**Tethered roof-cleaning spray drone**

**Who needs it, and why**
- Cleaning crews wash roofs, facades and awnings from lifts and scaffolding, which are slow to set up and risky to work from.
- A small flying sprayer, fed with liquid by hose from a pump on the ground, lets two people do the job from the pavement.
- The first machines go to paying crews this season. A crew must be able to replace a damaged rotor unit on site with hand tools.

**What it must do**
- Work at heights up to 50 m.
- Carry 5 kg, counting spray gear and hanging hose.
- Stay in the air for 30 minutes at a stretch.
- Spray about 5 l/min at 120 bar; all wetted parts rated for 200 bar.
- Aim the jet anywhere from level to 50° down, set on the ground.
- Keep the jet out of the rotors' own downwash.
- Come down under control if one motor fails.
- Survive landings at 1.5 m/s.

**Size and mass**
- At most 1.7 m across the spinning rotors.
- Stows in the van in a 600 mm cube, with the spray gear off.
- At most 12.5 kg without hose, so that one person can lift it.

**Surroundings**
- Outdoors, in spray and dirt. Electronics housing to IP54.

**Must fit**
- The crews' pump hose: 10 mm outside, 5 mm bore, on a G1/8 quick coupling.
- Flat-fan nozzles with R1/8 thread, size 02.

**Making and price**
- 40 a year.
- A premium working tool: reliability comes before price, but price still counts.
- Built by a small machine shop that cannot work carbon laminate and has no budget for steel moulds.

The designer's answer:

**What the hose and the jet do to the aircraft**

I start with the forces, because a spraying aircraft is pushed about by its own tool. A size 02 nozzle passes 5 l/min at 120 bar; 0.083 kg/s leaving at 155 m/s recoils with 13 N. At 200 bar it is 21.5 N, and I size the structure for 25 N, a worn nozzle. The hose has 59 mm² of wall, about 65 g/m, and holds 20 g/m of water. Fifty metres weigh 4.2 kg, and I take 43 N.

The mass budget is 9.8 kg without hose. Adding up the aluminium pieces comes nearer 11.2 kg, so I calculate with that. With the hose it is 15.6 kg, or 153 N.

**Six rotors**

Four rotors could lift this, and 1.7 m leaves room for bigger propellers on them. But a four-rotor aircraft that loses a motor falls. With six, I can idle the rotor opposite the dead one, and the other four carry 153/4 = 38 N each on average. Eight would add two more arms to carry and stow.

The rotors stand about 520 mm from the centre, with 19 inch propellers. Neighbouring tips clear each other by about 38 mm, and the whole measures 1.51 m over the tips.

The worst load is 200 bar with the nozzle 60° down and the full hose hanging. The jet raises the nose with 18.6 N × 0.96 m = 18 N m. The lance's overhang puts the mass centre about 22 mm ahead of the middle, which takes off 110 N × 0.022 m = 2.4 N m. I keep the pack only 18 mm behind the middle so as not to lose that. The four front and rear rotors balance the remaining 15 N m at 0.45 m, 9 N each. Each rear rotor then lifts (153 − 19)/6 + 9 = 31 N.

Hung from the lance's rear end, the hose would raise the nose too, with 43 N × 0.32 m = 14 N m. The rear rotors would then lift 39 N and the front ones only 6, which is little to steer with. So the hose hangs from a sling under the tray's middle.

The motor gives 0.056 N m per ampere: 1.0 N m at its continuous 18 A and 1.4 at 25 A. At 24 N of lift the propeller takes 0.57 N m, so 31 N takes 0.7. That fits. The front rotors keep 14 N to steer with. A steeper jet would take more from them, so a stop ends the nozzle's range at 60°.

**Power**

A supply cable beside the hose would end the limit on flying time. But it needs a supply on the ground and a converter on board, and it brings high voltage into the spray. I choose a 44.4 V, 14 Ah lithium-polymer pack of 3.3 kg: 622 Wh. For 30 minutes with the full hose, at about 50 A, it would need 25 Ah and 2.6 kg more, which breaks the mass limit.

**Getting 1.5 m into a 600 mm cube**

Plug-in arms would stow well, but they open six sets of power contacts in the wet every day. I fold the arms instead, 90° down, round the landing gear. The blades fold back along the arms first. Folded, the aircraft is about 540 mm across, 580 mm long and 523 mm high. The legs are long enough that the lamp pods then hang 37 mm above the floor.

Each arm turns on a 6 mm shoulder screw in a milled fork. Peak thrust is 58 N at 400 mm, 23 N m at the fold. No latch should carry that, so it presses the arm's knuckle against a 5 mm web in the fork. A sprung hook with a 7° wedge draws the knuckle onto the web, takes out the play and holds the arm up on the ground. Disc springs load the pivot's bushes, whose friction, by estimate 2.6 N m against the arm's 2.1, should hold an arm wherever it is let go; that has still to be measured with wet bushes.

The arm is a 25 × 1 mm tube of 6061. At the knuckle's mouth it sees 58 N × 345 mm = 20 N m on 435 mm³, 46 MPa. Its bore also takes the coiled slack in the leads that a fold draws on.

**A dry bay in a wet machine**

Two 2 mm aluminium plates, 32 mm apart, hold the six forks between them. Forks and printed nylon walls are bedded in silicone. A bulkhead in each fork, with a split seal round the leads, separates the open latch well from the bay. The power board lies inside with a 30 A fuse for each arm, and comes out through a hatch. The flight controller stands on rubber dampers on that hatch, under a red ASA cover with a foam gasket. Duckbill valves drain the bay. The pods stay open and drain, and the speed controllers in them are potted.

**Lance, tray and legs**

A nozzle under the body would spray through the downwash. I put it on a lance 0.96 m ahead of the centre, over 0.3 m outside the nearest rotor disc in plan. The lance is a 12 × 2 mm tube of duplex stainless. A worn nozzle gives 25 N × sin 65° × 0.774 m = 17.5 N m at the front saddle; on 136 mm³ that is 129 MPa. A jet that starts at once can double it to 257 MPa. That is past the 205 or so at which 316 yields, but duplex bears 450 or more. The hose joins at the rear end. That keeps the lance one straight tube and the hose behind the jet. From there half a metre of slack leads to a cord on the sling's link. It is wound round the hose in a gripping hitch and takes the hose's weight.

The nozzle turns on a banjo swivel clamped by its own bolt. There is no motor in it: the pilot aims by moving the aircraft.

Lance and pack share a 3 mm tray between the legs. Struts and skids are 7075 tube. Hose and recoil pull on the struts, so each is bolted through at its socket and its tray clamp; a pinch alone could creep.

**Making forty a year**

Forty aircraft mean 240 each of forks, knuckles, latches and motor mounts. That is too few for casting tools, so they are milled, with open pockets and corner radii a cutter can reach. Plates, hatch and tray are laser-cut flat, with no bends. Tubes are sawn, and the arm tubes and struts drilled. Pod shells, tees, hangers and clamps are printed in PA12, the last three with slit collars and captive nuts. The cover is formed over a single tool, which asks for sloping sides and round corners. Motors, folding propellers, speed controllers, pack, nozzle and coupling are bought.

**Leads, assembly and repair**

Two power leads and a signal pair run inside each arm. The ways through knuckle and fork pass their plugs, so an arm is finished and tested on the bench. The legs are built next, then the body on its lower plate, then the arms, avionics and cover, and last the tray, lance, pack and propellers.

To change an arm, a crew takes off six cover screws and six hatch screws, frees the hatch's leads, pulls the arm's two plugs and its seal, and undoes one pivot nut. Any arm fits any place, given the right propeller and turning direction.

**Check against the brief**

- Height 50 m: to be tested. The hose's weight allows it by my sum, but the hose is still to be weighed.
- Payload 5 kg: met. Lance set 0.9 kg plus 4.4 kg of hose is 5.3 kg, within the motors' continuous torque: 0.7 of 1.0 N m at worst with all six running.
- 30 minutes: missed. A short hose gives 27 to 30 minutes to an empty pack, without reserve; the full hose gives about 17. Question to the buyer: may crews change packs every 13 minutes, with a fifth of the charge kept for landing, or must a supply cable come after all?
- 120 bar working, 200 bar rated: to be pressure-tested. By estimate, friction in 50 m of hose and the height take nearly 30 bar, so the pump must give about 150.
- Aim: met, level to 60° down.
- Jet clear of downwash: met in plan; to be tested in wind.
- One motor out: to be tested. With the full hose and the jet at 200 bar and 60° down, a single rear rotor can be left with 34 + 17 = 51 N. That is under its 58 N peak but above its motor's continuous torque, and the aircraft will turn: the four rotors left can't set its heading apart from pitch and roll. The liquid must be stopped at once, and a descent without heading control worked out, or the rotors' turning order changed. With the jet off, the most is about 41 N, on a front rotor. A hose hung from the lance's end would ask 34 + 32 = 66 N of the rear one, more than it has, so the hitch's hold on a wet hose must be tried first.
- Landing at 1.5 m/s: to be tested, also tail first. I estimate 340 MPa in the struts and 380 in the skids, against about 500 for 7075. The rear pads stand 261 mm behind the strut, so the skids have a 2.5 mm wall; with 1.5 mm they would see 520. The printed tees, which hold skids and struts by a pinch alone, aren't in this estimate; their strength and grip must be calculated too.
- Width 1.7 m: met, 1.51 m.
- 600 mm cube: met, about 540 × 580 × 523 mm.
- Mass 12.5 kg: met at about 11.2 kg, though over my own budget.
- IP54: to be tested for the bay and the room under the cover. Missed in the open pods, whose lamp boards and plugs must be sealed. Not shown for the pack and its plug; their makers must state it.
- Arm change on site: met, with hex keys and an 8 mm spanner.
- Hose and nozzle threads: met, G1/8 for the 10 × 5 mm hose and R1/8 for the size 02 nozzle.
- Price: not costed; the parts must be priced before release.
- First machines this season: not shown; delivery times and the open tests need a schedule.

One more weak spot is on the ground. There the jet at 200 bar tips the aircraft about its rear pads with about 27 N m. The skids reach 120 mm further back than forward, so that the weight holds it down with 110 N × 0.353 m = 39 N m; with skids of even reach the two would be about equal, at 25. The line must still be primed at 120 bar or less.

design.py (build123d, millimetres) builds the pieces and their assembly, and ends with product, the parts list, where each made piece names the folder of its shop programs. Its other words: bodies: what moves as one, the first standing still; joins: how the copies of a body hold; joints: a tree, each at 0 in the pose drawn; after: joints that move first; holds_by: the pair that keeps a setting, or hand, or load; stops: copies that meet at the end of a range; springs: their two ends; cables: drawn only; order: each copy with the way it comes from, and how far; show: about six seconds of the product at work; carries: the load of its use; yearly: how many are made in a year; spec: the ratings, loads, sizes and flows of such a product; drives: what moves each axis; tools: tool points with their payload; balances: it walks, flies, swims or balances. Part 1 of 3:

FILE: design.py
"""Hose-fed six-rotor cleaning drone: x to its right, y forward along the lance, skids on the floor."""

import math

from build123d import *


# Body
BODY_Z = 458  # underside of the lower plate
LOWER_T, BAY_H, UPPER_T = 2, 32, 2
HATCH_T = 1.5  # and the damped plate
PLATE_FLAT, LOBE_R, LOBE_W = 113.5, 126, 44
WALL_R, WALL_T = 109, 2
WALL_TAB, WALL_TAB_AT = 12, 24
SPACER_R, SPACER_D = 104, 6
OPENING_FLAT, OPENING_CORNER, HATCH_LAP = 80, 26, 4  # the board and the arms' plugs come out through the upper plate
DRAIN_R, DRAIN_D, BREATHER_D = 116, 4, 3  # a drain under each latch, and the barometer's vent
BAY_DRAINS, BAY_DRAIN_D = [(0, -78), (0, 58)], 5  # duckbill valves let out what gets into the bay
COVER_STOCK, COVER_T, COVER_FLAT, COVER_CORNER = 2, 1.9, 108.5, 114
COVER_ROWS = [(0, 97, 0, 30), (5, 94.5, 0, 30), (13, 80, -11, 28), (21, 62, -24, 26), (24.7, 48, -30, 24)]  # inside: height, half width, shift in y, corner radius
GASKET_T, GASKET_STOCK, LIMITER_D = 2, 3, 5  # as squeezed and as cut; a ring at each screw stops the cover
BAY_Z = BODY_Z + LOWER_T
DECK_Z = BAY_Z + BAY_H + UPPER_T
HATCH_TOP = DECK_Z + HATCH_T

# Arms
RISE = 9
FOLD = 90  # the arms fold down for transport
PIVOT_R, PIVOT_UP, PIVOT_DROP, PIVOT_D = 134, 7, 9.5, 6  # radius, height in the fork, depth under the tube's axis
MOTOR_X = 400  # from the pivot to the motor's axis
ARM_D, SLEEVE_R = 25, 14.8
ARM_WALL, GRIP = 1, 40
TUBE_IN, TUBE_OUT = 15, 25  # the floors of the tube's sockets, from the pivot and from the motor's axis
TUBE_PLAY = 1  # the sawn tube stands clear of both floors, so that its dowels alone set the arm's length
ARM_L = MOTOR_X - TUBE_IN - TUBE_OUT - 2 * TUBE_PLAY
PIN_D, PIN_L, PIN_HOLE, PIN_FROM_END, PIN_FOOT = 3, 4, 3.03, 14, 11.3  # a dowel clocks each sleeve within 0.1 degrees; it passes one wall only, clear of the leads
DOWEL_HOLE, DOWEL_CLEAR = 2.97, 3.1  # a dowel's tight and loose holes
FIT = 0.1  # play of a tube in its milled socket
FORK_W, FORK_GAP, FORK_BACK, FORK_CHANNEL, CHANNEL_R = 42, 32.2, 47, 26, 6.5
STOP, WEB_T, BULKHEAD_T = 6, 5, 3  # the web that takes the thrust stands this far inboard of the pivot; a bulkhead shuts the bay
FORK_SCREWS = [(x, y) for x in (-42, -12.5) for y in (-18, 18)]
FORK_DOWELS, FORK_DOWEL_L = [(-30, -17.5), (-30, 17.5)], 6  # they aim the arm on the lower plate
FORK_POCKET, FORK_POCKET_DEPTH = (-30, 9, 14, 20, 4.5), 6.5  # x, z, length, height, corner radius
BUSH_D, BUSH_L, BUSH_FLANGE_D, BUSH_FLANGE_T = 9, 6.5, 15, 1  # they carry the pivot and brake the fold
DISC_D, DISC_BORE, DISC_T, DISC_FREE, DISC_STACK = 12.5, 6.2, 0.7, 1, 2.95  # two nested pairs, 3.4 free, press with 1.35 kN: 2.6 N m of friction against the arm's 2.1
PIVOT_L, PIVOT_THREAD, PIVOT_THREAD_L, PIVOT_HEAD_D, PIVOT_HEAD = 45, 5, 9.5, 10, 4.5  # ISO 7379
CABLE_WINDOW = (7, 13, 17)  # z, width, height
SEAL_HOLES = [(-2.3, 2, 3), (2.3, 2, 3), (0, -3, 2)]  # y, z and diameter of the leads in the bulkhead's seal
KNUCKLE_W = 30
WAY_W, WAY_H, KNUCKLE_BUSH_L = 15, 9, 18  # the leads pass knuckle and motor seat with their plugs on
SLACK_R, SLACK_TURNS, SLACK_FROM, SLACK_L = 7.5, 3, 60, 280  # the leads lie coiled in the tube, which stores 33; a fold takes 17
LUG_REACH, LUG_HALF, PINCH_R, PINCH_SEAT = 23, 6.5, 18.5, 5  # the pinch screws and their lugs
KNUCKLE_PINCH_X, MOUNT_PINCH_X = 46, -54  # near the sleeves' mouths
SLIT, SAW_D, SAW_PAST = 1.2, 40, 2  # the slitting saw passes this far into the bore
LATCH_X, LATCH_Z, LATCH_W, LATCH_HUB, LATCH_TAIL, LATCH_TOP, LATCH_LIFT = 7, 11, 8, 3.3, 33, 24.5, 12
LATCH_SLOT, LATCH_FLOOR, LATCH_SLOT_END, LATCH_SLOT_R = 8.3, 7.5, 13.5, 2.6
LATCH_PIN_GRIP = 4  # the latch's pin slides into the knuckle, and is tight over this last stretch only
CATCH_Z, CATCH_DEPTH, CATCH_W = 21.3, 2.6, 9
HOOK_WEDGE, HOOK_THROAT, HOOK_TOP, LATCH_TOE = 7, 2.5, 6.5, 8.2  # the hook's face is a self-locking wedge that draws the arm onto its stop, and can sink 1 further as it wears
SPRING_X, SPRING_Z, SPRING_L, SPRING_FREE, SPRING_D, SPRING_WIRE, SPRING_SEAT_D = 23, 14, 9, 12, 5.5, 0.6, 6  # the thumb needs 4 N to move the latch and 8 to open it

# Pods
SEAT_Z, SEAT_T, POD_BACK, POD_WALL = 16, 5, 22, 1.8
HAUNCH_L, SEAT_FILLET = 12, 2  # the seat grows out of the sleeve in its full width: 15 MPa under peak thrust and the propeller's gyroscopic moment
POD_HALF, POD_TAIL_HALF, POD_NOSE_HALF = 31, 20, 14
POD_ROWS = [(11, 0, 36.5), (4, 0.2, 37), (-3, 1.5, 36), (-9, 4.5, 32), (-13, 8, 26), (-14.8, 11, 20)]  # z, inset, nose
POD_ROOM = [(11.5, 1.8, 32), (4, 2, 32.5), (-2.6, 3.3, 32), (-8, 6.2, 29.5), (-11.5, 9.4, 24.5), (-13, 12, 19.5)]
POD_SCREWS, POD_BOSS = [(14, -17), (14, 17)], 4.6
MOUNT_WAY, PHASE_Y = 19, 20
LENS_W, LENS_H, LENS_T, LENS_X, LENS_Z = 22, 8, 3, 34, 3
LAMP_W, LAMP_H, LAMP_T, LAMP_X, LAMP_Z = 24, 13.6, 1, 28.5, 4
LAMP_PADS = [(-2, -4.2), (2, -4.2)]
ESC_L, ESC_W, ESC_H, ESC_X = 40, 24, 10, 3
ESC_SCREWS, ESC_EAR_D, ESC_EAR_T = [(-12, -15.5), (-12, 15.5)], 7, 1.5
PHASE_PLUG_W, PHASE_PLUG_H, PHASE_PLUG_L, PHASE_PLUG_Y, LAMP_PLUG_X = 13, 5.4, 10, -2, 17  # MR30 and JST GH, under the speed controller

# Motors, heights from the seat
MOTOR_D, MOTOR_H, BASE_D, BASE_T, HUB_D = 58, 36, 56, 5, 24
PILOT_D, PILOT_HOLE, PILOT_H, PILOT_DEPTH = 16, 16.1, 1.5, 2
MOTOR_SCREWS = PolarLocations(25 / 2, 4, 45).locations  # the usual motor base: four M3 on a 25 mm circle
STATOR_D, STATOR_TOP, SHAFT_D, MOTOR_GAP = 50, 27, 6, 0.5
PROP_PILOT, PROP_SCREWS = 4, [(0, -6), (0, 6)]  # a 4 mm pilot and two M3 screws 12 mm apart
HINGE_R, HINGE_D, ROOT_W, ROOT_T, HUB_PLATE_T, BLADE_FOLD = 17, 4, 14, 5, 2, 82  # the blades fold back for transport
BLADE = [(25, 11, 0, 4.2, 0), (32, 15, 7, 4.2, 0), (50, 33, 21, 4, 0), (75, 42, 19, 3.8, 0.3),
         (120, 38, 13, 3.2, 1), (170, 29, 10, 2.5, 2), (215, 19, 8, 1.8, 3.3), (234, 12, 7, 1.4, 4), (241, 5, 7, 1, 4.2)]  # radius, chord, pitch angle, thickness, lift
BLADE_ANGLES = [76, -11, 42, 96, 78, 124]
PROP_HUB_H = ROOT_T + 2 * HUB_PLATE_T

# Landing gear
STRUT_D, SKID_D, RAIL_D, GEAR_WALL = 14, 16, 8, 1
SKID_WALL = 2.5  # a landing at 1.5 m/s puts 380 MPa on the skids and 340 on the struts, which are of 7075
SPLAY, STRUT_X, STRUT_Y = 21.5, 55.5, 45
SKID_L, SKID_BACK, PAD_D, PAD_L, PAD_END = 530, 60, 25, 50, 6  # the skids' middle lies this far back, so that the jet can't tip the aircraft over its rear pads
SOCKET_FLOOR, SOCKET_HEAD, SOCKET_W, SOCKET_IN, SOCKET_OUT = 8, 12, 30, 19, 17
SOCKET_R, SOCKET_REACH, SOCKET_PINCH, SOCKET_SAW_D = 9.5, 17.5, 13, 32
SOCKET_PINCH_Z = -43  # near the mouth, where the slit sleeve gives
SOCKET_BOLT_Z, SOCKET_FLATS = -24, 18  # tray, pack and hose hang on the struts, so each is bolted through its socket, across two flats
SOCKET_SCREWS = [(x, y) for x in (-12, 12) for y in (-10.5, 10.5)]
PRINT_FIT, COLLAR_WALL, COLLAR_SLIT, EAR_W, EAR_H, EAR_OUT, NUT_SINK = 0.3, 2.8, 2.4, 13, 10, 4.8, 2  # printed collars and their pinch screws
TEE_L, TEE_H, TEE_FLOOR, TEE_PINCH_Z = 30, 42, 10, 34
RAIL_X, RAIL_Z, RAIL_L, RAIL_Y = 68, 368, 155, 12
HANGER_H, HANGER_PINCH_Z, HANGER_T = 46, 36, 10
SKID_Z = PAD_D / 2
LEG_L = (BODY_Z - SKID_Z) / math.cos(math.radians(SPLAY))
STRUT_L = LEG_L - SOCKET_FLOOR - TEE_FLOOR

# Tray and battery
TRAY_Z, TRAY_T, TRAY_W, TRAY_L = 230, 3, 264, 200  # less than 100 MPa under the jet's recoil
TONGUE_FRONT, TONGUE_REAR, TONGUE_ROOT, TONGUE_TIP = 165, 172, 50, 21
LANCE_SLOT_W, LANCE_SLOT_Y = 13.4, 68
SHELF_L, SHELF_W, SHELF_T, CLAMP_UP, CLAMP_DOWN, CLAMP_PINCH_Z = 36, 32, 8, 3, 21, -11
SHELF_SCREWS = [(-28, -10), (-28, 10)]
SLING_EYE = (-15, -13)
CROSS_BOLT_Z, CROSS_BOLT_GRIP, CROSS_BOLT_HOLE = -12, 20, 3.2  # through collar and strut: recoil and hose put up to 160 N on each
PACK_W, PACK_L, PACK_H, PACK_Y, MAT_T = 132, 164, 68, -18, 2  # the mass centre lies 22 forward, against the jet, which raises the nose
PACK_LEAD_X, PACK_LEAD_Z, PACK_LEAD_L, PACK_LEAD_PITCH = 45, 39, 46, 12
STRAP_W, STRAP_T, STRAP_YS = 20, 1.5, (PACK_Y - 40, PACK_Y + 40)
STRAP_SLOT, STRAP_SLOTS, STRAP_EDGE = (25, 4), [(side * (PACK_W + STRAP_T) / 2, y) for side in (-1, 1) for y in STRAP_YS], 1  # rounded where the straps turn under the tray
PACK_STOP, PACK_STOP_SCREW_X, PACK_PLAY = (50, 10, 14), 18, 0.5  # a block at each end takes the pack's weight fore and aft
TRAY_TOP = TRAY_Z + TRAY_T

# Lance
LANCE_D, LANCE_WALL, LANCE_BORE, LANCE_RISE, LANCE_Z = 12, 2, 12.2, 5, 217  # of duplex: a worn nozzle that starts at once puts 257 MPa on it
SWIVEL_Y, ELBOW_Y, NOZZLE_DOWN, HOSE_DOWN = 962, -283, 52, 45
FRONT_CLAMP_Y, REAR_CLAMP_Y = 178, -161
SADDLE_W, SADDLE_L, SADDLE_H, CAP_T, CAP_GAP, CAP_SCREW_X = 30, 20, 26, 14, 0.5, 10
FOOT_Y, FOOT_H = 150, 14
FRONT_SCREWS, REAR_SCREWS = [[(-11.5, y), (11.5, y)] for y in (157, -162)]
BALL_D, BANJO_W, NECK_D, NECK_L = 27, 15, 14, 24
LANCE_SOCKET, PASSAGE_D = 9, 4
EYE_TAPER, EYE_SPIGOT_D, EYE_SPIGOT_L = 5, 7.8, 5  # the spigot backs the butt weld
NOZZLE_RANGE = (0, 60)  # below the level; a steeper jet would leave the front rotors less to steer with
STOP_PIN_D, STOP_PIN_L, STOP_PIN_HOLE, STOP_PIN_R, STOP_PIN_IN = 2, 6, 2.03, 9.4, 4.2  # it stands in the eye and runs in a slot of the holder
STOP_SLOT_W, STOP_SLOT_DEPTH = 2.2, 2
BOLT_D, BOLT_WAIST, BOLT_LAND, BOLT_AF, BOLT_HEAD, BOLT_END = 10, 7.5, 5, 14, 5, 13
SEAL_CORD, GLAND_D, GLAND_H, GLAND_LIP = 1.5, 12.4, 2, 2.5  # O-rings 10 x 1.5 round the bolt, squeezed 18%, with 1.3 or more of full shank behind them
FACE_GLAND_D, FACE_GLAND_H, PORT_GLAND_D = 15.2, 1.15, 13.2  # O-rings 12 x 1.5 and 10 x 1.5 between faces, squeezed 23%
PIPE_D, PIPE_PITCH, PIPE_CORE, PIPE_L = 9.728, 0.907, 8.8, 8  # G1/8 pipe thread
NOZZLE_AF, NOZZLE_HEX, NOZZLE_L = 15, 7, 19
NOZZLE_BORE, FAN_SLOT, ORIFICE_D = 4, (1, 1.5), 0.9  # size 02: 5 l/min and 13 N of recoil at 120 bar, 6.4 l/min and 21.5 N at 200
ELBOW_W, ELBOW_H, ELBOW_L, PORT_L = 16, 16, 20, 15
COUPLING_L, FERRULE_L, HOSE_D, HOSE_BORE = 24, 22, 10, 5
LANCE_FROM = ELBOW_Y + ELBOW_L - LANCE_SOCKET
LANCE_L = SWIVEL_Y - NECK_L - LANCE_FROM
LINK_AT, LINK_TURN, LINK_ROD = (-8, 8, 22), -41, 5
HITCH_AT, HITCH_R, HITCH_TURNS, HITCH_PITCH = (24, 45, 9), 6.8, 6, 4  # the hose hangs from the sling by a cord wound round it, which lies near the floor while the aircraft stands

# Electronics
BOARD_FLAT, BOARD_T, BOARD_UP, BOARD_TONGUE_W, BOARD_TONGUE_Y = 50, 2, 10, 40, -66
POST_D, BOARD_POSTS = 4.2, [(42, 24), (-42, 24), (-42, -24), (42, -24)]
TERMINALS, TERMINAL_W, TERMINAL_H, TERMINAL_PITCH, TERMINAL_HOLE = [(-11, -58), (11, -58)], 10, 8, 4.43, 1.85  # M5, on nine pins each
LUG_T, LUG_BARREL_D, LUG_L = 1.2, 7, 19
CABLE_GLAND_D, CABLE_GLAND_L, CABLE_GLAND_Y, GROMMET_D = 12, 22, -96, 9  # M12 glands seal and grip the battery's leads
PLUG_W, PLUG_H, SOCKET_L, PLUG_L, PLUG_NOSE = 10.2, 5.2, 10, 13.7, 6  # XT30
SOCKET_PIN_R, SOCKET_PIN_PITCH, SOCKET_PIN_HOLE = 42, 5, 1.9  # its two pins
PLUG_GRIP = 0.04  # how tightly a plug sits
HEADER_PITCH, HEADER_ENDS, HEADER_T, HEADER_H, HEADER_PLUG_H = 1.25, 4.5, 4.25, 4.2, 3  # JST GH
SIGNAL_Y, SIGNAL_WAYS, VIDEO_Y, COMPASS_Y, THROTTLE_AT = 47, 15, 37.5, 30, (33, 7)  # the board's signal sockets
DAMPERS, DAMPER_H, DAMPER_HOLE = [(x, y) for x in (-27, 27) for y in (-17, 17)], 7, 5
DAMPED_W, DAMPED_L = 66, 56
PILOT_BOX = (38, 54, 12)
RADIO_BOX, RADIO_R, COAX_R = (24, 34, 11), 58, 80
GNSS_D, GNSS_H, GNSS_R = 36, 11, 65
CAMERA_BOX, CAMERA_Y = (36, 34, 38), 82
CAMERA_SCREW_X, CAMERA_LEAD_Y = 11, 74
COMPASS_BOX, COMPASS_SCREW_X, COMPASS_LEAD = (28, 12, 7), 10.5, (-24, 70)  # on the front saddle, 280 from the battery's leads
WHIP_AT, WHIP_L, AERIAL_Y, AERIAL_OUT, AERIAL_L, AERIAL_D = (78, -68), 68, -14, 11, 94, 6
BOARD_Z = BAY_Z + BOARD_UP
BOARD_TOP = BOARD_Z + BOARD_T

# Screw holes
M3_CLEAR, M3_CORE, INSERT_D, INSERT_L = 3.4, 2.5, 4, 6
PINCH_HEAD_D, MOUNT_SINK = 6.5, 6.9  # seats of cap and countersunk heads
FORK_THREAD, SPACER_THREAD, MOTOR_THREAD, SADDLE_THREAD, SOCKET_THREADS = 8, 8, 6.5, 7, (7.5, 10)  # depths

LOW = (Align.CENTER, Align.CENTER, Align.MIN)
HIGH = (Align.CENTER, Align.CENTER, Align.MAX)
FLIP = Rot(180, 0, 0)
TO_X, TO_Y, FROM_Y = Rot(0, 90, 0), Rot(-90, 0, 0), Rot(90, 0, 0)  # they turn a piece's z to +x, +y and -y


def sin(angle):
    return math.sin(math.radians(angle))


def cos(angle):
    return math.cos(math.radians(angle))


def tan(angle):
    return math.tan(math.radians(angle))


def header_width(ways):
    return HEADER_ENDS + (ways - 1) * HEADER_PITCH


def strut_x(z):
    """How far out a strut's axis is at that height."""
    return STRUT_X + (BODY_Z - z) * tan(SPLAY)


def on_arm(x, z):
    """A point given level from the pivot, in the raised arm's x and z."""
    return x * cos(RISE) + z * sin(RISE), z * cos(RISE) - x * sin(RISE) - PIVOT_DROP


# Where the main groups stand
FORKS = [Rot(0, 0, 60 * k) * Pos(PIVOT_R, 0, BAY_Z + PIVOT_UP) for k in range(6)]
ARMS = [fork * Rot(0, -RISE, 0) * Pos(0, 0, PIVOT_DROP) for fork in FORKS]
PODS = [arm * Pos(MOTOR_X, 0, 0) for arm in ARMS]
MOTORS = [pod * Pos(0, 0, SEAT_Z) for pod in PODS]
ROTORS = [motor * Rot(0, 0, angle) for motor, angle in zip(MOTORS, BLADE_ANGLES)]
BLADES = [[rotor * Rot(0, 0, turn) * Pos(HINGE_R, 0, MOTOR_H) for turn in (0, 180)] for rotor in ROTORS]
SPOKES = [Rot(0, 0, 60 * k) for k in range(6)]
FLATS = [Rot(0, 0, 60 * k - 30) for k in range(6)]
SIDES = [Rot(0, 0, 0), Rot(0, 0, 180)]
CORNERS = [side * Pos(0, y, 0) for side in SIDES for y in (STRUT_Y, -STRUT_Y)]
LEAN = Rot(0, -SPLAY, 0)
STRUTS = [corner * Pos(STRUT_X, 0, BODY_Z) * LEAN for corner in CORNERS]
TEES = [strut * Pos(0, 0, -LEG_L) for strut in STRUTS]
HANGERS = [corner * Pos(strut_x(RAIL_Z), 0, RAIL_Z) for corner in CORNERS]
SHELVES = [corner * Pos(strut_x(TRAY_Z), 0, TRAY_Z) for corner in CORNERS]
SKIDS = [Pos(0, -SKID_BACK, 0) * side * Pos(strut_x(SKID_Z), 0, SKID_Z) for side in SIDES]
LANCE = Pos(0, 0, LANCE_Z) * Rot(LANCE_RISE, 0, 0)
CLAMPS = [LANCE * Pos(0, y, 0) for y in (FRONT_CLAMP_Y, REAR_CLAMP_Y)]
SWIVEL = LANCE * Pos(0, SWIVEL_Y, 0)
EYE = SWIVEL * FROM_Y
HOLDER = SWIVEL * Pos(BANJO_W, 0, 0) * Rot(-90 - LANCE_RISE - NOZZLE_DOWN, 0, 0) * Rot(0, 0, 180)
ELBOW = LANCE * Pos(0, ELBOW_Y, 0)
PORT_TURN = Rot(90 + HOSE_DOWN, 0, 0)
PORT = ELBOW * PORT_TURN * Pos(0, 0, PORT_L)
PACK = Pos(0, PACK_Y, TRAY_TOP + MAT_T)
PACK_STOPS = [Pos(0, PACK_Y, TRAY_TOP) * side * Pos(0, (PACK_L + PACK_STOP[1]) / 2 + PACK_PLAY, 0) for side in SIDES]
PACK_SOCKET = Pos(PACK_LEAD_X, -PACK_L / 2 - PACK_LEAD_L, PACK_LEAD_Z) * FROM_Y
CABLE_GLANDS = [(x, CABLE_GLAND_Y) for x, _ in TERMINALS]
PLATE_DOWELS = [spoke * Pos(PIVOT_R + x, y, 0) for spoke in SPOKES for x, y in FORK_DOWELS]
AERIAL = FLATS[0] * Pos(WALL_R + WALL_T, AERIAL_Y, BAY_Z + BAY_H / 2)
LINK = Pos(*LINK_AT) * Rot(0, 0, LINK_TURN)
HITCH = Pos(*HITCH_AT)


def turned(profile, axis=Axis.Z):
    """A solid of revolution from (radius, z) points."""
    with BuildPart() as part:
        with BuildSketch(Plane.XZ):
            Polygon(*profile, align=None)
        revolve(axis=axis)
    return part.part


def drilled(*steps, lead=0.0, point=True):
    """What a hole takes away, from z = 0 down: (diameter, depth) steps, a lead-in chamfer and the drill's point."""
    r = steps[0][0] / 2
    profile, top = [(0, 0), (r + lead, 0)], lead
    for k, (d, depth) in enumerate(steps):
        profile += [(d / 2, -top)] * bool(k or lead) + [(d / 2, -depth)]
        top = depth
    return turned([*profile, (0, -top - point * steps[-1][0] / 2 / tan(59))])


def tapped(depth):
    """A blind M3 hole with that much thread."""
    return drilled((3, depth), (M3_CORE, depth + 1.5))


def teardrop(plane, radius, reach):
    """A sleeve's section, drawn out along the plane's x into a lug for the pinch screw."""
    angle = math.degrees(math.atan2(LUG_HALF, reach) + math.acos(radius / math.hypot(LUG_HALF, reach)))
    x, y = radius * cos(angle), radius * sin(angle)
    with BuildSketch(plane) as section:
        with BuildLine():
            Polyline((x, -y), (reach, -LUG_HALF), (reach, LUG_HALF), (x, y))
            ThreePointArc((x, y), (-radius, 0), (x, -y))
        make_face()
        fillet(section.vertices().group_by(Axis.X)[-1], 2)
    return section.sketch


def saw_cut(start, end, d):
    """What the slitting saw takes away in the plane y = 0, between two places of its centre."""
    with BuildPart() as cut:
        with BuildSketch(Plane.XZ):
            SlotCenterPoint(((start[0] + end[0]) / 2, (start[1] + end[1]) / 2), end, d)
        extrude(amount=SLIT / 2, both=True)
    return cut.part


def pinch_hole():
    """For an M3 screw that comes from +y: its head's seat, clear up to the slit, tapped beyond it."""
    with BuildPart() as hole:
        with Locations(Pos(0, 20, 0) * TO_Y):
            add(drilled((PINCH_HEAD_D, 20 - PINCH_SEAT), (M3_CLEAR, 20), (3, 40), point=False))
    return hole.part


def ear_at(bore):
    """From a printed collar's axis to its pinch screw."""
    return bore / 2 + EAR_OUT


def ear(bore):
    """The lug of a printed collar about z, toward +x."""
    with BuildPart() as lug:
        with BuildSketch(Plane.XZ):
            SlotCenterPoint((ear_at(bore) / 2, 0), (ear_at(bore), 0), EAR_H)
        extrude(amount=EAR_W / 2, both=True)
    return lug.part


def ear_cuts(bore, low, high):
    """That collar's slit from low to high, its screw hole, and the pocket that holds the nut."""
    with BuildPart() as cuts:
        with Locations((0, 0, low)):
            Box(bore + EAR_H, COLLAR_SLIT, high - low, align=(Align.MIN, Align.CENTER, Align.MIN))
        with Locations(Pos(ear_at(bore), 0, 0) * TO_Y):
            Cylinder(M3_CLEAR / 2, EAR_W + 2)
        with BuildSketch(Plane.XZ.offset(EAR_W / 2 - NUT_SINK)):
            with Locations((ear_at(bore), 0)):
                RegularPolygon(2.9, 6, major_radius=False, rotation=30)
        extrude(amount=8)
    return cuts.part


# ---------------------------------------------------------------- body


def plate_outline():
    """A hexagon with a lobe under each fork, and the holes and slots that both centre plates have."""
    with BuildSketch() as outline:
        RegularPolygon(PLATE_FLAT, 6, major_radius=False)
        RegularPolygon(LOBE_R, 6, major_radius=False, rotation=30, mode=Mode.INTERSECT)
        with Locations(*SPOKES):
            Rectangle(LOBE_R, LOBE_W, align=(Align.MIN, Align.CENTER))
        fillet(outline.vertices(), 2)
        with Locations(*SPOKES), Locations(*[(PIVOT_R + x, y) for x, y in FORK_SCREWS]):
            Circle(M3_CLEAR / 2, mode=Mode.SUBTRACT)
        with Locations(*FLATS), Locations((SPACER_R, 0)):
            Circle(M3_CLEAR / 2, mode=Mode.SUBTRACT)
        with Locations(*FLATS), Locations(*[(WALL_R + WALL_T / 2, y) for y in (-WALL_TAB_AT, WALL_TAB_AT)]):
            Rectangle(WALL_T + 0.5, WALL_TAB + 0.6, mode=Mode.SUBTRACT)
    return outline.sketch


def make_lower_plate():
    with BuildPart() as plate:
        extrude(plate_outline(), LOWER_T)
        with Locations(*CORNERS), Locations(*[(STRUT_X + x, y) for x, y in SOCKET_SCREWS]):
            Hole(M3_CLEAR / 2)
        with Locations((-CAMERA_SCREW_X, CAMERA_Y), (CAMERA_SCREW_X, CAMERA_Y)):
            Hole(M3_CLEAR / 2)
        with Locations((0, CAMERA_LEAD_Y), COMPASS_LEAD):
            Hole(GROMMET_D / 2)
        with Locations(*PLATE_DOWELS):
            Hole(DOWEL_CLEAR / 2)
        with Locations(*BAY_DRAINS):
            Hole(BAY_DRAIN_D / 2)
        with Locations(*BOARD_POSTS):
            Hole(POST_D / 2)
        with Locations(*CABLE_GLANDS):
            Hole(CABLE_GLAND_D / 2 + 0.2)
        with PolarLocations(DRAIN_R, 6):
            Hole(DRAIN_D / 2)
        Hole(BREATHER_D / 2)
        with Locations(WHIP_AT):
            Hole(AERIAL_D / 2 + 0.2)
    return plate.part


def opening(lap=0):
    with BuildSketch() as outline:
        RegularPolygon(OPENING_FLAT + lap, 6, major_radius=False, rotation=30)
        fillet(outline.vertices(), OPENING_CORNER + lap)
    return outline.sketch


def make_upper_plate():
    with BuildPart() as plate:
        extrude(plate_outline(), UPPER_T)
        with BuildSketch():
            add(opening())
            with PolarLocations(LOBE_R, 6):  # the latches' hooks lift here
                RectangleRounded(20, CATCH_W + 1, 2)
        extrude(amount=UPPER_T, mode=Mode.SUBTRACT)
    return plate.part


HATCH_SCREWS = [spoke * Pos(PIVOT_R + x, y, 0) for spoke in SPOKES[0::2] for x, y in FORK_SCREWS[:2]]


def make_hatch():
    """Lies over the upper plate's opening and carries the avionics; it shares the inner screws of three forks."""
    with BuildPart() as hatch:
        with BuildSketch():
            add(opening(HATCH_LAP))
            with Locations(*HATCH_SCREWS):
                SlotCenterPoint((-8, 0), (0, 0), 10)
                Circle(M3_CLEAR / 2, mode=Mode.SUBTRACT)
            with Locations((0, SIGNAL_Y + 2)):
                RectangleRounded(header_width(SIGNAL_WAYS) + 2, 12, 2, mode=Mode.SUBTRACT)
            with Locations(FLATS[0] * Pos(COAX_R, 0)):
                Circle(GROMMET_D / 2, mode=Mode.SUBTRACT)
            with Locations(*DAMPERS):
                Circle(DAMPER_HOLE / 2, mode=Mode.SUBTRACT)
        extrude(amount=HATCH_T)
    return hatch.part


def make_side_wall():
    """Closes the bay between two forks; it is dressed to their height, and its tabs stand in the plates' slots."""
    inner, outer = [r * tan(30) - (FORK_W / 2 + 0.3) / cos(30) for r in (WALL_R, WALL_R + WALL_T)]
    with BuildPart() as wall:
        with BuildSketch():
            Polygon((0, -inner), (WALL_T, -outer), (WALL_T, outer), (0, inner), align=None)
        extrude(amount=BAY_H - 0.1)
        with Locations(*[(WALL_T / 2, y, BAY_H / 2) for y in (-WALL_TAB_AT, WALL_TAB_AT)]):
            Box(WALL_T, WALL_TAB, BAY_H + 2.6)
        chamfer([e for tips in (0, -1) for e in wall.edges().group_by(Axis.Z)[tips]], 0.4)
    return wall.part


def make_aerial_wall():
    with BuildPart() as wall:
        add(make_side_wall())
        with Locations(Pos(0, AERIAL_Y, BAY_H / 2) * TO_X):
            Hole(AERIAL_D / 2 + 0.2)
    return wall.part


def make_plate_spacer():
    with BuildPart() as spacer:
        Cylinder(SPACER_D / 2, BAY_H, align=LOW)
        chamfer(spacer.edges().filter_by(GeomType.CIRCLE), 0.3)
        with Locations(Pos(0, 0, BAY_H), FLIP):
            add(tapped(SPACER_THREAD), mode=Mode.SUBTRACT)
    return spacer.part


def dome(out=0.0, up=0.0):
    """The room under the cover; with out and up, the cover's outside."""
    with BuildPart() as room:
        for k, (z, half, shift, corner) in enumerate(COVER_ROWS):
            with BuildSketch(Plane.XY.offset(z + (0 if k == 0 else COVER_T * bool(up) if k == len(COVER_ROWS) - 1 else up))) as row:
                with Locations((0, shift)):
                    RegularPolygon(half + out * (1.4 if k == 0 else 1), 6, major_radius=False)
                fillet(row.vertices(), corner + out)
        loft()
    return room.part


def flange_outline(hole):
    with BuildSketch() as outline:
        RegularPolygon(COVER_FLAT, 6, major_radius=False)
        RegularPolygon(COVER_CORNER, 6, major_radius=False, rotation=30, mode=Mode.INTERSECT)
        fillet(outline.vertices(), 20)
        with Locations(*FLATS), Locations((SPACER_R, 0)):
            Circle(hole / 2, mode=Mode.SUBTRACT)
    return outline.sketch


def make_cover():
    """A formed canopy, long in front and steep behind."""
    with BuildPart() as cover:
        extrude(flange_outline(M3_CLEAR), COVER_T)
        add(dome(1.3, 1.4))
        add(dome(), mode=Mode.SUBTRACT)
    return cover.part


def make_cover_gasket():
    _, half, _, corner = COVER_ROWS[0]
    with BuildPart() as gasket:
        extrude(flange_outline(LIMITER_D), GASKET_STOCK)
        with BuildSketch() as inside:
            RegularPolygon(half + 1, 6, major_radius=False)
            fillet(inside.vertices(), corner + 1)
        extrude(amount=GASKET_STOCK, mode=Mode.SUBTRACT)
    return gasket.part


def make_damped_plate():
    with BuildPart() as plate:
        with BuildSketch():
            RectangleRounded(DAMPED_W, DAMPED_L, 10)
            with Locations(*DAMPERS):
                Circle(DAMPER_HOLE / 2, mode=Mode.SUBTRACT)
        extrude(amount=HATCH_T)
    return plate.part


def board_outline():
    with BuildSketch() as outline:
        RegularPolygon(BOARD_FLAT, 6, major_radius=False, rotation=30)
        Rectangle(BOARD_TONGUE_W, -BOARD_TONGUE_Y, align=(Align.CENTER, Align.MAX))
        fillet(outline.vertices(), 3)
    return outline.sketch


def make_power_board():
    with BuildPart() as board:
        extrude(board_outline(), BOARD_T)
        with Locations(*BOARD_POSTS):
            Hole(1.6)
        with Locations(*TERMINALS), GridLocations(TERMINAL_PITCH, TERMINAL_PITCH, 3, 3):
            Hole(TERMINAL_HOLE / 2)
        with Locations(*SPOKES), Locations((SOCKET_PIN_R, 0)), GridLocations(0, SOCKET_PIN_PITCH, 1, 2):
            Hole(SOCKET_PIN_HOLE / 2)
    return board.part


# ---------------------------------------------------------------- arms


def make_root_fork():
    """About the pivot. The web is the arm's upper stop, and its inner top edge is the latch's catch; the well between web and bulkhead drains."""
    top = BAY_H - PIVOT_UP
    with BuildPart() as fork:
        with BuildSketch(Plane.XZ) as side:
            Polygon((-FORK_BACK, -PIVOT_UP), (PIVOT_UP, -PIVOT_UP), (PIVOT_UP, 6), (-2, top), (-FORK_BACK, top), align=None)
            fillet(side.vertices().group_by(Axis.X)[-1].sort_by(Axis.Y)[0], PIVOT_UP)
            fillet(side.vertices().group_by(Axis.X)[-1].sort_by(Axis.Y)[-1], 12)
            Circle(BUSH_D / 2, mode=Mode.SUBTRACT)
        extrude(amount=FORK_W / 2, both=True)
        for cheek in (-1, 1):
            with BuildSketch(Plane.XZ.offset(cheek * FORK_W / 2)):
                with Locations(FORK_POCKET[:2]):
                    RectangleRounded(*FORK_POCKET[2:])
            extrude(amount=-cheek * FORK_POCKET_DEPTH, mode=Mode.SUBTRACT)
        with Locations((-STOP, 0, 0)):
            Box(20, FORK_GAP, 2 * BAY_H, align=(Align.MIN, Align.CENTER, Align.CENTER), mode=Mode.SUBTRACT)
        with BuildSketch():
            with Locations((-STOP - WEB_T, 0)):
                RectangleRounded(FORK_BACK - BULKHEAD_T - STOP - WEB_T, FORK_CHANNEL, CHANNEL_R, align=(Align.MAX, Align.CENTER))
        extrude(amount=BAY_H, both=True, mode=Mode.SUBTRACT)
        with BuildSketch(Plane.YZ):
            with Locations((0, CABLE_WINDOW[0])):
                SlotOverall(CABLE_WINDOW[2], CABLE_WINDOW[1], rotation=90)
        extrude(amount=-FORK_BACK, mode=Mode.SUBTRACT)
        with Locations((-STOP, 0, CATCH_Z)):
            Box(20, CATCH_W, 10, align=LOW, mode=Mode.SUBTRACT)
        with Locations(*FORK_SCREWS), Locations(Pos(0, 0, top), Pos(0, 0, -PIVOT_UP) * FLIP):
            add(tapped(FORK_THREAD), mode=Mode.SUBTRACT)
        with Locations(*FORK_DOWELS):
            Cylinder(DOWEL_HOLE / 2, PIVOT_UP, align=HIGH, mode=Mode.SUBTRACT)
    return fork.part


BUSH_R, BUSH_FLAT = BUSH_D / 2 - 0.02, STOP - 0.05
BUSH_OUTSIDE = [(BUSH_R - 0.3, BUSH_L), (BUSH_R, BUSH_L - 0.3), (BUSH_R, BUSH_FLANGE_T), (BUSH_FLANGE_D / 2, BUSH_FLANGE_T), (BUSH_FLANGE_D / 2, 0)]


def make_friction_bush():
    """It slides in a cheek of the fork; its flange rubs on the knuckle, and the flange's flat lies against the web."""
    with BuildPart() as bush:
        add(turned([(0, BUSH_L), *BUSH_OUTSIDE, (0, 0)]))
        Hole(PIVOT_D / 2)
        with Locations((-BUSH_FLAT, 0, 0)):
            Box(BUSH_FLANGE_D, BUSH_FLANGE_D, BUSH_FLANGE_T, align=(Align.MAX, Align.CENTER, Align.MIN), mode=Mode.SUBTRACT)
    return bush.part


KNUCKLE_SAW = [(x, -(ARM_D + SAW_D) / 2 + SAW_PAST) for x in (TUBE_IN + GRIP + 15, TUBE_IN + 14)]
MOUNT_SAW = [(x, (ARM_D + SAW_D) / 2 - SAW_PAST) for x in (-TUBE_OUT - GRIP - 15, -TUBE_OUT - 17)]
SOCKET_SAW = [(-(STRUT_D + SOCKET_SAW_D) / 2 + 1, z) for z in (-SOCKET_FLOOR - GRIP - 12, -SOCKET_HEAD - 17)]
KNUCKLE_PINCH, MOUNT_PINCH, SOCKET_PINCH_AT = Pos(KNUCKLE_PINCH_X, 0, -PINCH_R), Pos(MOUNT_PINCH_X, PINCH_R, 0) * TO_Y, Pos(-SOCKET_PINCH, 0, SOCKET_PINCH_Z)
KNUCKLE_PIN, MOUNT_PIN = Pos(TUBE_IN + PIN_FROM_END, 0, 0) * TO_Y, Pos(-TUBE_OUT - PIN_FROM_END, 0, 0)


def knuckle_section():
    return teardrop(Plane((TUBE_IN, 0, 0), x_dir=(0, 0, -1), z_dir=(1, 0, 0)), SLEEVE_R, LUG_REACH + 0.5)


def make_knuckle():
    """About the tube's axis, over the pivot. Its back meets the fork's web in flight, its heel the lower plate when folded."""
    half, end, boss = KNUCKLE_W / 2, TUBE_IN + GRIP, KNUCKLE_W / 2 - PIVOT_DROP

    def back(z):
        return ((z + PIVOT_DROP) * sin(RISE) - STOP) / cos(RISE), z

    def heel(z):
        return ((z + PIVOT_DROP) * sin(RISE) + PIVOT_UP + LOWER_T) / cos(RISE), z

    kink = (STOP - boss * cos(RISE)) / sin(RISE) - PIVOT_DROP
    with BuildPart() as knuckle:
        with BuildSketch(Plane.XZ) as side:
            Polygon((-boss, -half), heel(-half), heel(-LUG_REACH), (end - 4, -LUG_REACH), (end, 4 - LUG_REACH), (end, half), back(half), back(kink), align=None)
            fillet(side.vertices().sort_by_distance((-boss, -half))[0], boss)
            fillet(side.vertices().sort_by_distance(heel(-half))[0], 3.2)
        extrude(amount=half, both=True)
        with BuildPart(mode=Mode.PRIVATE) as waste:
            with Locations(Plane.YZ.offset(TUBE_IN)):
                Box(60, 60, GRIP + 1, align=LOW)
            extrude(knuckle_section(), GRIP + 1, mode=Mode.SUBTRACT)
        add(waste.part, mode=Mode.SUBTRACT)
        with Locations(Pos(end, 0, 0) * TO_X):
            add(drilled((ARM_D + FIT, GRIP), lead=0.5, point=False), mode=Mode.SUBTRACT)
        with BuildSketch(Plane.YZ.offset(TUBE_IN)):
            SlotOverall(WAY_W, WAY_H)
        extrude(amount=-TUBE_IN - STOP, mode=Mode.SUBTRACT)
        with Locations(Pos(0, 0, -PIVOT_DROP) * TO_Y):
            Hole(PIVOT_D / 2)
        with Locations(Pos(LATCH_X, half, LATCH_Z) * TO_Y):
            add(drilled((PIN_HOLE, KNUCKLE_W - LATCH_PIN_GRIP), (DOWEL_HOLE, KNUCKLE_W), point=False), mode=Mode.SUBTRACT)
        with Locations(KNUCKLE_PIN):
            Cylinder(DOWEL_HOLE / 2, half, align=LOW, mode=Mode.SUBTRACT)
        with BuildSketch(Plane.XY.offset(LATCH_FLOOR)):
            with Locations((LATCH_SLOT_END, 0)):
                RectangleRounded(30, LATCH_SLOT, LATCH_SLOT_R, align=(Align.MAX, Align.CENTER))
        extrude(amount=10, mode=Mode.SUBTRACT)
        with Locations((SPRING_X, 0, SPRING_Z)):
            Cylinder(SPRING_SEAT_D / 2, 2, align=LOW, mode=Mode.SUBTRACT)
        with Locations(KNUCKLE_PINCH):
            add(pinch_hole(), mode=Mode.SUBTRACT)
        add(saw_cut(*KNUCKLE_SAW, SAW_D), mode=Mode.SUBTRACT)
    return knuckle.part


def make_latch():
    """A rocker in the knuckle: the thumb presses its tail, its hook's ramp lets it click over the fork's web, and its spring wedges it there."""
    edge, tip = -STOP - WEB_T, CATCH_Z - CATCH_DEPTH
    tail_z = LATCH_Z + (SLEEVE_R - LATCH_Z + (LATCH_TAIL - LATCH_X) * sin(LATCH_LIFT)) / cos(LATCH_LIFT)
    flank, belly, point = LATCH_X + LATCH_HUB, LATCH_Z - LATCH_HUB, edge - CATCH_DEPTH * tan(HOOK_WEDGE)
    hook = [on_arm(edge - 3, CATCH_Z + HOOK_TOP), on_arm(edge - 5.5, CATCH_Z + 2), on_arm(point - 1, tip), on_arm(point, tip)]
    throat = [on_arm(x, CATCH_Z + HOOK_THROAT) for x in (edge + HOOK_THROAT * tan(HOOK_WEDGE), 0.6 - STOP)]
    with BuildPart() as latch:
        with BuildSketch(Plane.XZ) as side:
            Polygon((-2, LATCH_TOE), (2, LATCH_TOE), (LATCH_X - 2, belly), (flank, belly), (flank, 17), (LATCH_TAIL, tail_z), (LATCH_TAIL, LATCH_TOP), (14, LATCH_TOP), *hook, *throat, align=None)
            for corner, radius in (((flank, belly), LATCH_HUB), ((flank, 17), 1.3), ((LATCH_TAIL, LATCH_TOP), 1.5), ((14, LATCH_TOP), 12), (throat[0], 1.3), (throat[1], 1.3)):
                fillet(side.vertices().sort_by_distance(corner)[0], radius)
            with Locations((LATCH_X, LATCH_Z)):
                Circle(DOWEL_CLEAR / 2, mode=Mode.SUBTRACT)
        extrude(amount=LATCH_W / 2, both=True)
        with Locations((SPRING_X, 0, SPRING_Z + SPRING_L)):
            Cylinder(SPRING_SEAT_D / 2, SPRING_L, align=HIGH, mode=Mode.SUBTRACT)
    return latch.part


def make_latch_spring():
    with BuildPart() as spring:
        Cylinder(SPRING_D / 2, SPRING_L, align=LOW)
        Hole(SPRING_D / 2 - SPRING_WIRE)
    return spring.part


def tube(d, wall, length):
    with BuildPart() as part:
        Cylinder(d / 2, length, align=LOW)
        Hole(d / 2 - wall)
    return part.part


ARM_PINS = [Pos(0, 0, PIN_FROM_END - TUBE_PLAY) * TO_Y, Pos(0, 0, ARM_L - PIN_FROM_END + TUBE_PLAY) * Rot(0, -90, 0)]


def make_arm_tube():
    with BuildPart() as arm:
        add(tube(ARM_D, ARM_WALL, ARM_L))
        with Locations(*ARM_PINS):
            Cylinder(PIN_HOLE / 2, ARM_D, align=LOW, mode=Mode.SUBTRACT)
    return arm.part


def pod_plan(z, inset, nose, back=POD_BACK):
    """The pod seen from above: round under the motor, drawn out into a nose for the lamp."""
    side, tail, tip = POD_HALF - inset, POD_TAIL_HALF - inset, POD_NOSE_HALF - inset / 2
    with BuildSketch(Plane.XY.offset(z)) as plan:
        Polygon((-back, -tail), (0, -side), (nose, -tip), (nose, tip), (0, side), (-back, tail), align=None)
        fillet(plan.vertices().group_by(Axis.X)[1], side - 4)
        fillet(plan.vertices().group_by(Axis.X)[-1], 3)
    return plan.sketch


def make_motor_mount():
    """About the tube's axis, under the motor: a slit sleeve, a haunch, and the motor's seat, which also cools the speed controller."""
    end, under, haunch = -TUBE_OUT - GRIP, SEAT_Z - SEAT_T, -POD_BACK - HAUNCH_L
    knee = (-POD_TAIL_HALF, under - SEAT_FILLET)
    angle = math.degrees(math.atan2(knee[1], knee[0]) + math.acos(SLEEVE_R / math.hypot(*knee)))
    with BuildPart() as mount:
        extrude(pod_plan(knee[1], *POD_ROWS[0][1:]), SEAT_T + SEAT_FILLET)
        with BuildSketch(Plane.XZ):
            with Locations((-POD_BACK, under)):
                RectangleRounded(100, 20, SEAT_FILLET, align=(Align.MIN, Align.MAX))
        extrude(amount=POD_HALF, both=True, mode=Mode.SUBTRACT)
        with BuildSketch(Plane.YZ.offset(haunch)):
            Polygon((POD_TAIL_HALF, 0), (POD_TAIL_HALF, SEAT_Z), (-POD_TAIL_HALF, SEAT_Z), knee, (SLEEVE_R * cos(angle), SLEEVE_R * sin(angle)), align=None)
        extrude(amount=HAUNCH_L)
        extrude(teardrop(Plane.YZ.offset(end), SLEEVE_R, LUG_REACH), -end - POD_BACK)
        with BuildSketch():
            Polygon((MOUNT_PINCH_X + 6, LUG_REACH), (haunch, POD_TAIL_HALF), (-POD_BACK, POD_TAIL_HALF), (-POD_BACK, 30), (MOUNT_PINCH_X + 6, 30), align=None)
        extrude(amount=SLEEVE_R, both=True, mode=Mode.SUBTRACT)
        with Locations(Pos(end, 0, 0) * Rot(0, -90, 0)):
            add(drilled((ARM_D + FIT, GRIP), (MOUNT_WAY, SEAT_FILLET - end - POD_BACK), lead=0.5, point=False), mode=Mode.SUBTRACT)
        with Locations(MOUNT_PIN):
            Cylinder(DOWEL_HOLE / 2, SEAT_Z, align=LOW, mode=Mode.SUBTRACT)
        with Locations(MOUNT_PINCH):
            add(pinch_hole(), mode=Mode.SUBTRACT)
        with Locations(TO_Y):
            add(saw_cut(*MOUNT_SAW, SAW_D), mode=Mode.SUBTRACT)
        with Locations((0, 0, SEAT_Z)):
            Cylinder(PILOT_HOLE / 2, PILOT_DEPTH, align=HIGH, mode=Mode.SUBTRACT)
        with BuildSketch(Plane.XY.offset(under)):
            with Locations((0, PHASE_Y)):
                SlotOverall(WAY_W, WAY_H)
        extrude(amount=SEAT_T, mode=Mode.SUBTRACT)
        with Locations(*POD_SCREWS, *ESC_SCREWS):
            Hole(1.5)
        with Locations(Pos(0, 0, under) * FLIP), Locations(*MOTOR_SCREWS):
            add(drilled((M3_CLEAR, SEAT_T), lead=(MOUNT_SINK - M3_CLEAR) / 2), mode=Mode.SUBTRACT)
    return mount.part


def make_pod_shell():
    """The tub round the speed controller, with the lamp in its nose."""
    top, floor = POD_ROWS[0][0], POD_ROWS[-1][0]
    with BuildPart() as room:
        loft([pod_plan(*row, POD_BACK - POD_WALL) for row in POD_ROOM])
        with Locations(*POD_SCREWS):  # bosses, tied to the wall
            Cylinder(4.5, 40, mode=Mode.SUBTRACT)
        with Locations(*[(x, 1.3 * y, 0) for x, y in POD_SCREWS]):
            Box(7, 10, 40, mode=Mode.SUBTRACT)
        with Locations(*[(LAMP_X + 2, side * (LAMP_W / 2 + 3.5), 0) for side in (-1, 1)]):  # the lamp board's guides
            Box(8, 10, 40, mode=Mode.SUBTRACT)
    with BuildPart() as shell:
        loft([pod_plan(*row, POD_BACK - 0.2) for row in POD_ROWS])
        add(room.part, mode=Mode.SUBTRACT)
        with Locations(*POD_SCREWS):
            Hole(M3_CLEAR / 2)
            with Locations((0, 0, top - POD_BOSS)):
                Cylinder(3.1, 30, align=HIGH, mode=Mode.SUBTRACT)
        with Locations((LAMP_X + LAMP_T / 2, 0, LAMP_Z - LAMP_H / 2)):
            Box(LAMP_T + 0.4, LAMP_W + 0.4, 20, align=LOW, mode=Mode.SUBTRACT)
        with BuildSketch(Plane.YZ.offset(LENS_X)):
            with Locations((0, LENS_Z)):
                SlotOverall(LENS_W + 0.5, LENS_H + 0.5)
        extrude(amount=6, mode=Mode.SUBTRACT)
        with BuildSketch(Plane.YZ.offset(LENS_X)):
            with Locations((0, LENS_Z)):
                SlotOverall(LENS_W - 3, LENS_H - 3)
        extrude(amount=-4, mode=Mode.SUBTRACT)
        with Locations((1 - POD_BACK, 0, -4)):  # the arm's leads pass here
            Box(4, MOUNT_WAY - 2, 20, align=LOW, mode=Mode.SUBTRACT)
        with Locations((-POD_BACK, 0, top)):  # room for the seat's fillet
            Box(2 * SEAT_FILLET + 0.4, 2 * POD_HALF, 2 * SEAT_FILLET + 0.4, mode=Mode.SUBTRACT)
        with Locations((-12, 0, floor)):  # drain
            Hole(1.25, 4)
    return shell.part


def make_lens():
    with BuildPart() as lens:
        with BuildSketch():
            SlotOverall(LENS_W, LENS_H)
        extrude(amount=LENS_T)
    return lens.part


def make_lamp_board():
    with BuildPart() as board:
        Box(LAMP_W, LAMP_H, LAMP_T, align=LOW)
    return board.part


# ---------------------------------------------------------------- motors and propellers, bought


def make_motor_base():
    """The motor's fixed part, with its stator and bearings."""
    with BuildPart() as base:
        Cylinder(BASE_D / 2, BASE_T, align=LOW)
        Cylinder(PILOT_D / 2, PILOT_H, align=HIGH)
        chamfer(base.edges().filter_by(GeomType.CIRCLE).group_by(Axis.Z)[0], 0.3)
        chamfer(base.edges().filter_by(GeomType.CIRCLE).group_by(SortBy.RADIUS)[-1], 0.5)
        Cylinder(STATOR_D / 2, STATOR_TOP, align=LOW)
        Cylinder(SHAFT_D / 2, STATOR_TOP, align=LOW, mode=Mode.SUBTRACT)
        with Locations(FLIP), Locations(*MOTOR_SCREWS):
            add(tapped(MOTOR_THREAD), mode=Mode.SUBTRACT)
    return base.part


def make_bell():
    """The motor's turning part: a closed bell on its shaft, with the propeller's seat."""
    r, skirt, inside, shaft, pilot = MOTOR_D / 2, BASE_T + MOTOR_GAP, STATOR_TOP + MOTOR_GAP, SHAFT_D / 2 - 0.02, PROP_PILOT / 2 - 0.02
    with BuildPart() as bell:
        add(turned([(0, MOTOR_GAP), (shaft, MOTOR_GAP), (shaft, inside), (STATOR_D / 2 + MOTOR_GAP, inside), (STATOR_D / 2 + MOTOR_GAP, skirt), (r, skirt), (r, MOTOR_H - 6.5), (r - 1, MOTOR_H - 5.5),
                    (HUB_D / 2 + 1, MOTOR_H - 3), (HUB_D / 2, MOTOR_H - 2), (HUB_D / 2, MOTOR_H), (pilot, MOTOR_H), (pilot, MOTOR_H + 4.5), (pilot - 0.5, MOTOR_H + 5), (0, MOTOR_H + 5)]))
        with Locations(*[(x, y, MOTOR_H) for x, y in PROP_SCREWS]):
            add(drilled((3, MOTOR_THREAD)), mode=Mode.SUBTRACT)
    return bell.part

def make_propeller_hub():
    """Two plates that pinch the blades' roots on their pins; the core between them stops the blades."""
    lean, waist = math.degrees(math.asin((HUB_D - ROOT_W) / 2 / HINGE_R)), HINGE_R - ROOT_W / 2 / sin(BLADE_FOLD)
    length, width = HUB_D / 2 / sin(lean), HUB_D / 2 / cos(lean)
    with BuildPart() as hub:
        with BuildSketch() as plan:
            Polygon((length, 0), (0, width), (-length, 0), (0, -width), align=None)
            fillet(plan.vertices().filter_by_position(Axis.X, -1, 1), HUB_D / 2)
            fillet(plan.vertices().filter_by_position(Axis.Y, -1, 1), ROOT_W / 2)
        extrude(amount=PROP_HUB_H)
        with BuildSketch(Plane.XY.offset(HUB_PLATE_T)):
            with PolarLocations(0, 2):
                Polygon((waist, 0), (waist + width / tan(BLADE_FOLD), -width), (length, -width), (length, width), (waist + width / tan(BLADE_FOLD), width), align=None)
        extrude(amount=ROOT_T, mode=Mode.SUBTRACT)
        with PolarLocations(HINGE_R, 2):
            Cylinder(HINGE_D / 2 - 0.02, PROP_HUB_H, align=LOW)
            with Locations((0, 0, PROP_HUB_H)):
                add(turned([(0, 0), (3.5, 0), (3.5, 0.5), (2, 1.5), (0, 1.5)]))
        Hole(PROP_PILOT / 2)
        with Locations(*PROP_SCREWS):
            Hole(1.6)
    return hub.part


def make_blade_ccw():
    """About its hinge: of a propeller 19 x 6.1 inch that turns anticlockwise seen from above."""
    foil = [(0.6, 0.03), (0.3, 0.42), (-0.05, 0.6), (-0.3, 0.42), (-0.4, 0), (-0.3, -0.3), (-0.05, -0.4), (0.3, -0.25), (0.6, -0.15)]  # aft along the chord, up in thicknesses
    with BuildPart() as blade:
        for radius, chord, pitch, thickness, lift in BLADE:
            points = [(-aft * chord, up * thickness) for aft, up in foil]
            with BuildSketch(Plane((radius - HINGE_R, 0, PROP_HUB_H / 2 - 0.4 + lift), x_dir=(0, cos(pitch), sin(pitch)), z_dir=(1, 0, 0))):
                with BuildLine():
                    Spline(*points)
                    Line(points[-1], points[0])
                make_face()
        loft()
        with BuildSketch(Plane.XY.offset(HUB_PLATE_T)):
            Circle(ROOT_W / 2)
            Rectangle(11, ROOT_W, align=(Align.MIN, Align.CENTER))
            Circle(HINGE_D / 2, mode=Mode.SUBTRACT)
        extrude(amount=ROOT_T)
    return blade.part


def make_blade_cw():
    with BuildPart() as blade:
        add(make_blade_ccw())
        mirror(about=Plane.XZ, mode=Mode.REPLACE)
    return blade.part


# ---------------------------------------------------------------- landing gear and tray


SOCKET_BOLT = Pos(0, 0, SOCKET_BOLT_Z)


def make_strut_socket():
    """About the strut's axis; its slanted top lies under the lower plate. The strut stands on its floor, and is pinched and bolted through."""
    end = -SOCKET_FLOOR - GRIP
    with BuildPart() as socket:
        extrude(teardrop(Plane((0, 0, end), x_dir=(-1, 0, 0), z_dir=(0, 0, 1)), SOCKET_R, SOCKET_REACH), -end - SOCKET_HEAD)
        Box(80, SOCKET_FLATS, 80, align=HIGH, mode=Mode.INTERSECT)
        with BuildSketch(Plane.XY.offset(-SOCKET_HEAD)):
            with Locations(((SOCKET_OUT - SOCKET_IN) / 2, 0)):
                RectangleRounded(SOCKET_IN + SOCKET_OUT, SOCKET_W, 3)
        extrude(amount=2 * SOCKET_HEAD)
        with Locations(LEAN.inverse()):
            Box(80, 80, 40, align=LOW, mode=Mode.SUBTRACT)
            with Locations(*SOCKET_SCREWS[:2]):
                add(tapped(SOCKET_THREADS[0]), mode=Mode.SUBTRACT)
            with Locations(*SOCKET_SCREWS[2:]):
                Hole(1.5, SOCKET_THREADS[1])
        with Locations(Pos(0, 0, end) * FLIP):
            add(drilled((STRUT_D + FIT, GRIP), lead=0.5, point=False), mode=Mode.SUBTRACT)
        with Locations(SOCKET_BOLT * TO_Y):
            Hole(M3_CLEAR / 2)
        with Locations(SOCKET_PINCH_AT):
            add(pinch_hole(), mode=Mode.SUBTRACT)
        add(saw_cut(*SOCKET_SAW, SOCKET_SAW_D), mode=Mode.SUBTRACT)
    return socket.part


STRUT_HOLES = [Pos(0, 0, z - TEE_FLOOR) * TO_Y for z in ((TRAY_Z - SKID_Z) / cos(SPLAY) + CROSS_BOLT_Z, LEG_L + SOCKET_BOLT_Z)]


def make_strut():
    with BuildPart() as strut:
        add(tube(STRUT_D, GEAR_WALL, STRUT_L))
        with Locations(*STRUT_HOLES):
            Hole(CROSS_BOLT_HOLE / 2)
    return strut.part


def make_skid():
    return tube(SKID_D, SKID_WALL, SKID_L)


def make_rail():
    return tube(RAIL_D, GEAR_WALL, RAIL_L)


TEE_EARS = [(Pos(0, 0, TEE_PINCH_Z) * Rot(0, 0, 180), STRUT_D), (FROM_Y, SKID_D)]
HANGER_EAR = LEAN * Pos(0, 0, HANGER_PINCH_Z)
SHELF_EAR = LEAN * Pos(0, 0, CLAMP_PINCH_Z)
CROSS_BOLT = LEAN * Pos(0, 0, CROSS_BOLT_Z)


def make_skid_tee():
    """About the skid's axis, z along the strut."""
    with BuildPart() as tee:
        with Locations(TO_Y):
            Cylinder(SKID_D / 2 + COLLAR_WALL, TEE_L)
        Cylinder(STRUT_D / 2 + COLLAR_WALL, TEE_H, align=LOW)
        chamfer(tee.edges().filter_by(GeomType.CIRCLE), 0.8)
        for place, bore in TEE_EARS:
            with Locations(place):
                add(ear(bore))
        with Locations(Pos(0, TEE_L / 2, 0) * TO_Y, Pos(0, -TEE_L / 2, 0) * FROM_Y):
            add(drilled((SKID_D + PRINT_FIT, TEE_L / 2), lead=0.5, point=False), mode=Mode.SUBTRACT)
        with Locations((0, 0, TEE_H)):
            add(drilled((STRUT_D + PRINT_FIT, TEE_H - TEE_FLOOR), lead=0.5, point=False), mode=Mode.SUBTRACT)
        for (place, bore), low in zip(TEE_EARS, (TEE_FLOOR + 6 - TEE_PINCH_Z, -TEE_L)):
            with Locations(place):
                add(ear_cuts(bore, low, TEE_L), mode=Mode.SUBTRACT)
    return tee.part


def make_rail_hanger():
    """A collar on the strut, and a gusset that carries the payload rail inboard of it."""
    rail, eye = RAIL_X - strut_x(RAIL_Z), RAIL_D / 2 + COLLAR_WALL
    with BuildPart() as hanger:
        with Locations(LEAN):
            Cylinder(STRUT_D / 2 + COLLAR_WALL, HANGER_H, align=LOW)
        chamfer(hanger.edges().filter_by(GeomType.CIRCLE), 0.8)
        with BuildSketch(Plane.XZ):
            Polygon((rail - eye + 1, 0), (rail, 1 - eye), (-8, -2), (-2 - (HANGER_H - 3) * sin(SPLAY), (HANGER_H - 4) * cos(SPLAY)), (rail - eye + 1, HANGER_H - 12), align=None)
        extrude(amount=HANGER_T / 2, both=True)
        with Locations(Pos(rail, 0, 0) * TO_Y):
            Cylinder(eye, 18)
        with Locations(HANGER_EAR):
            add(ear(STRUT_D))
            add(ear_cuts(STRUT_D, -HANGER_H, HANGER_H), mode=Mode.SUBTRACT)
        with Locations(LEAN * Pos(0, 0, HANGER_H), LEAN * FLIP):
            add(drilled((STRUT_D + PRINT_FIT, HANGER_H / 2), lead=0.5, point=False), mode=Mode.SUBTRACT)
        with Locations(Pos(rail, 9, 0) * TO_Y, Pos(rail, -9, 0) * FROM_Y):
            add(drilled((RAIL_D + PRINT_FIT, 9), lead=0.5, point=False), mode=Mode.SUBTRACT)
    return hanger.part


def insert_hole():
    """For a heat-set M3 insert, with room for the screw's tip under it."""
    return drilled((INSERT_D, INSERT_L), (M3_CLEAR, INSERT_L + 2), point=False)
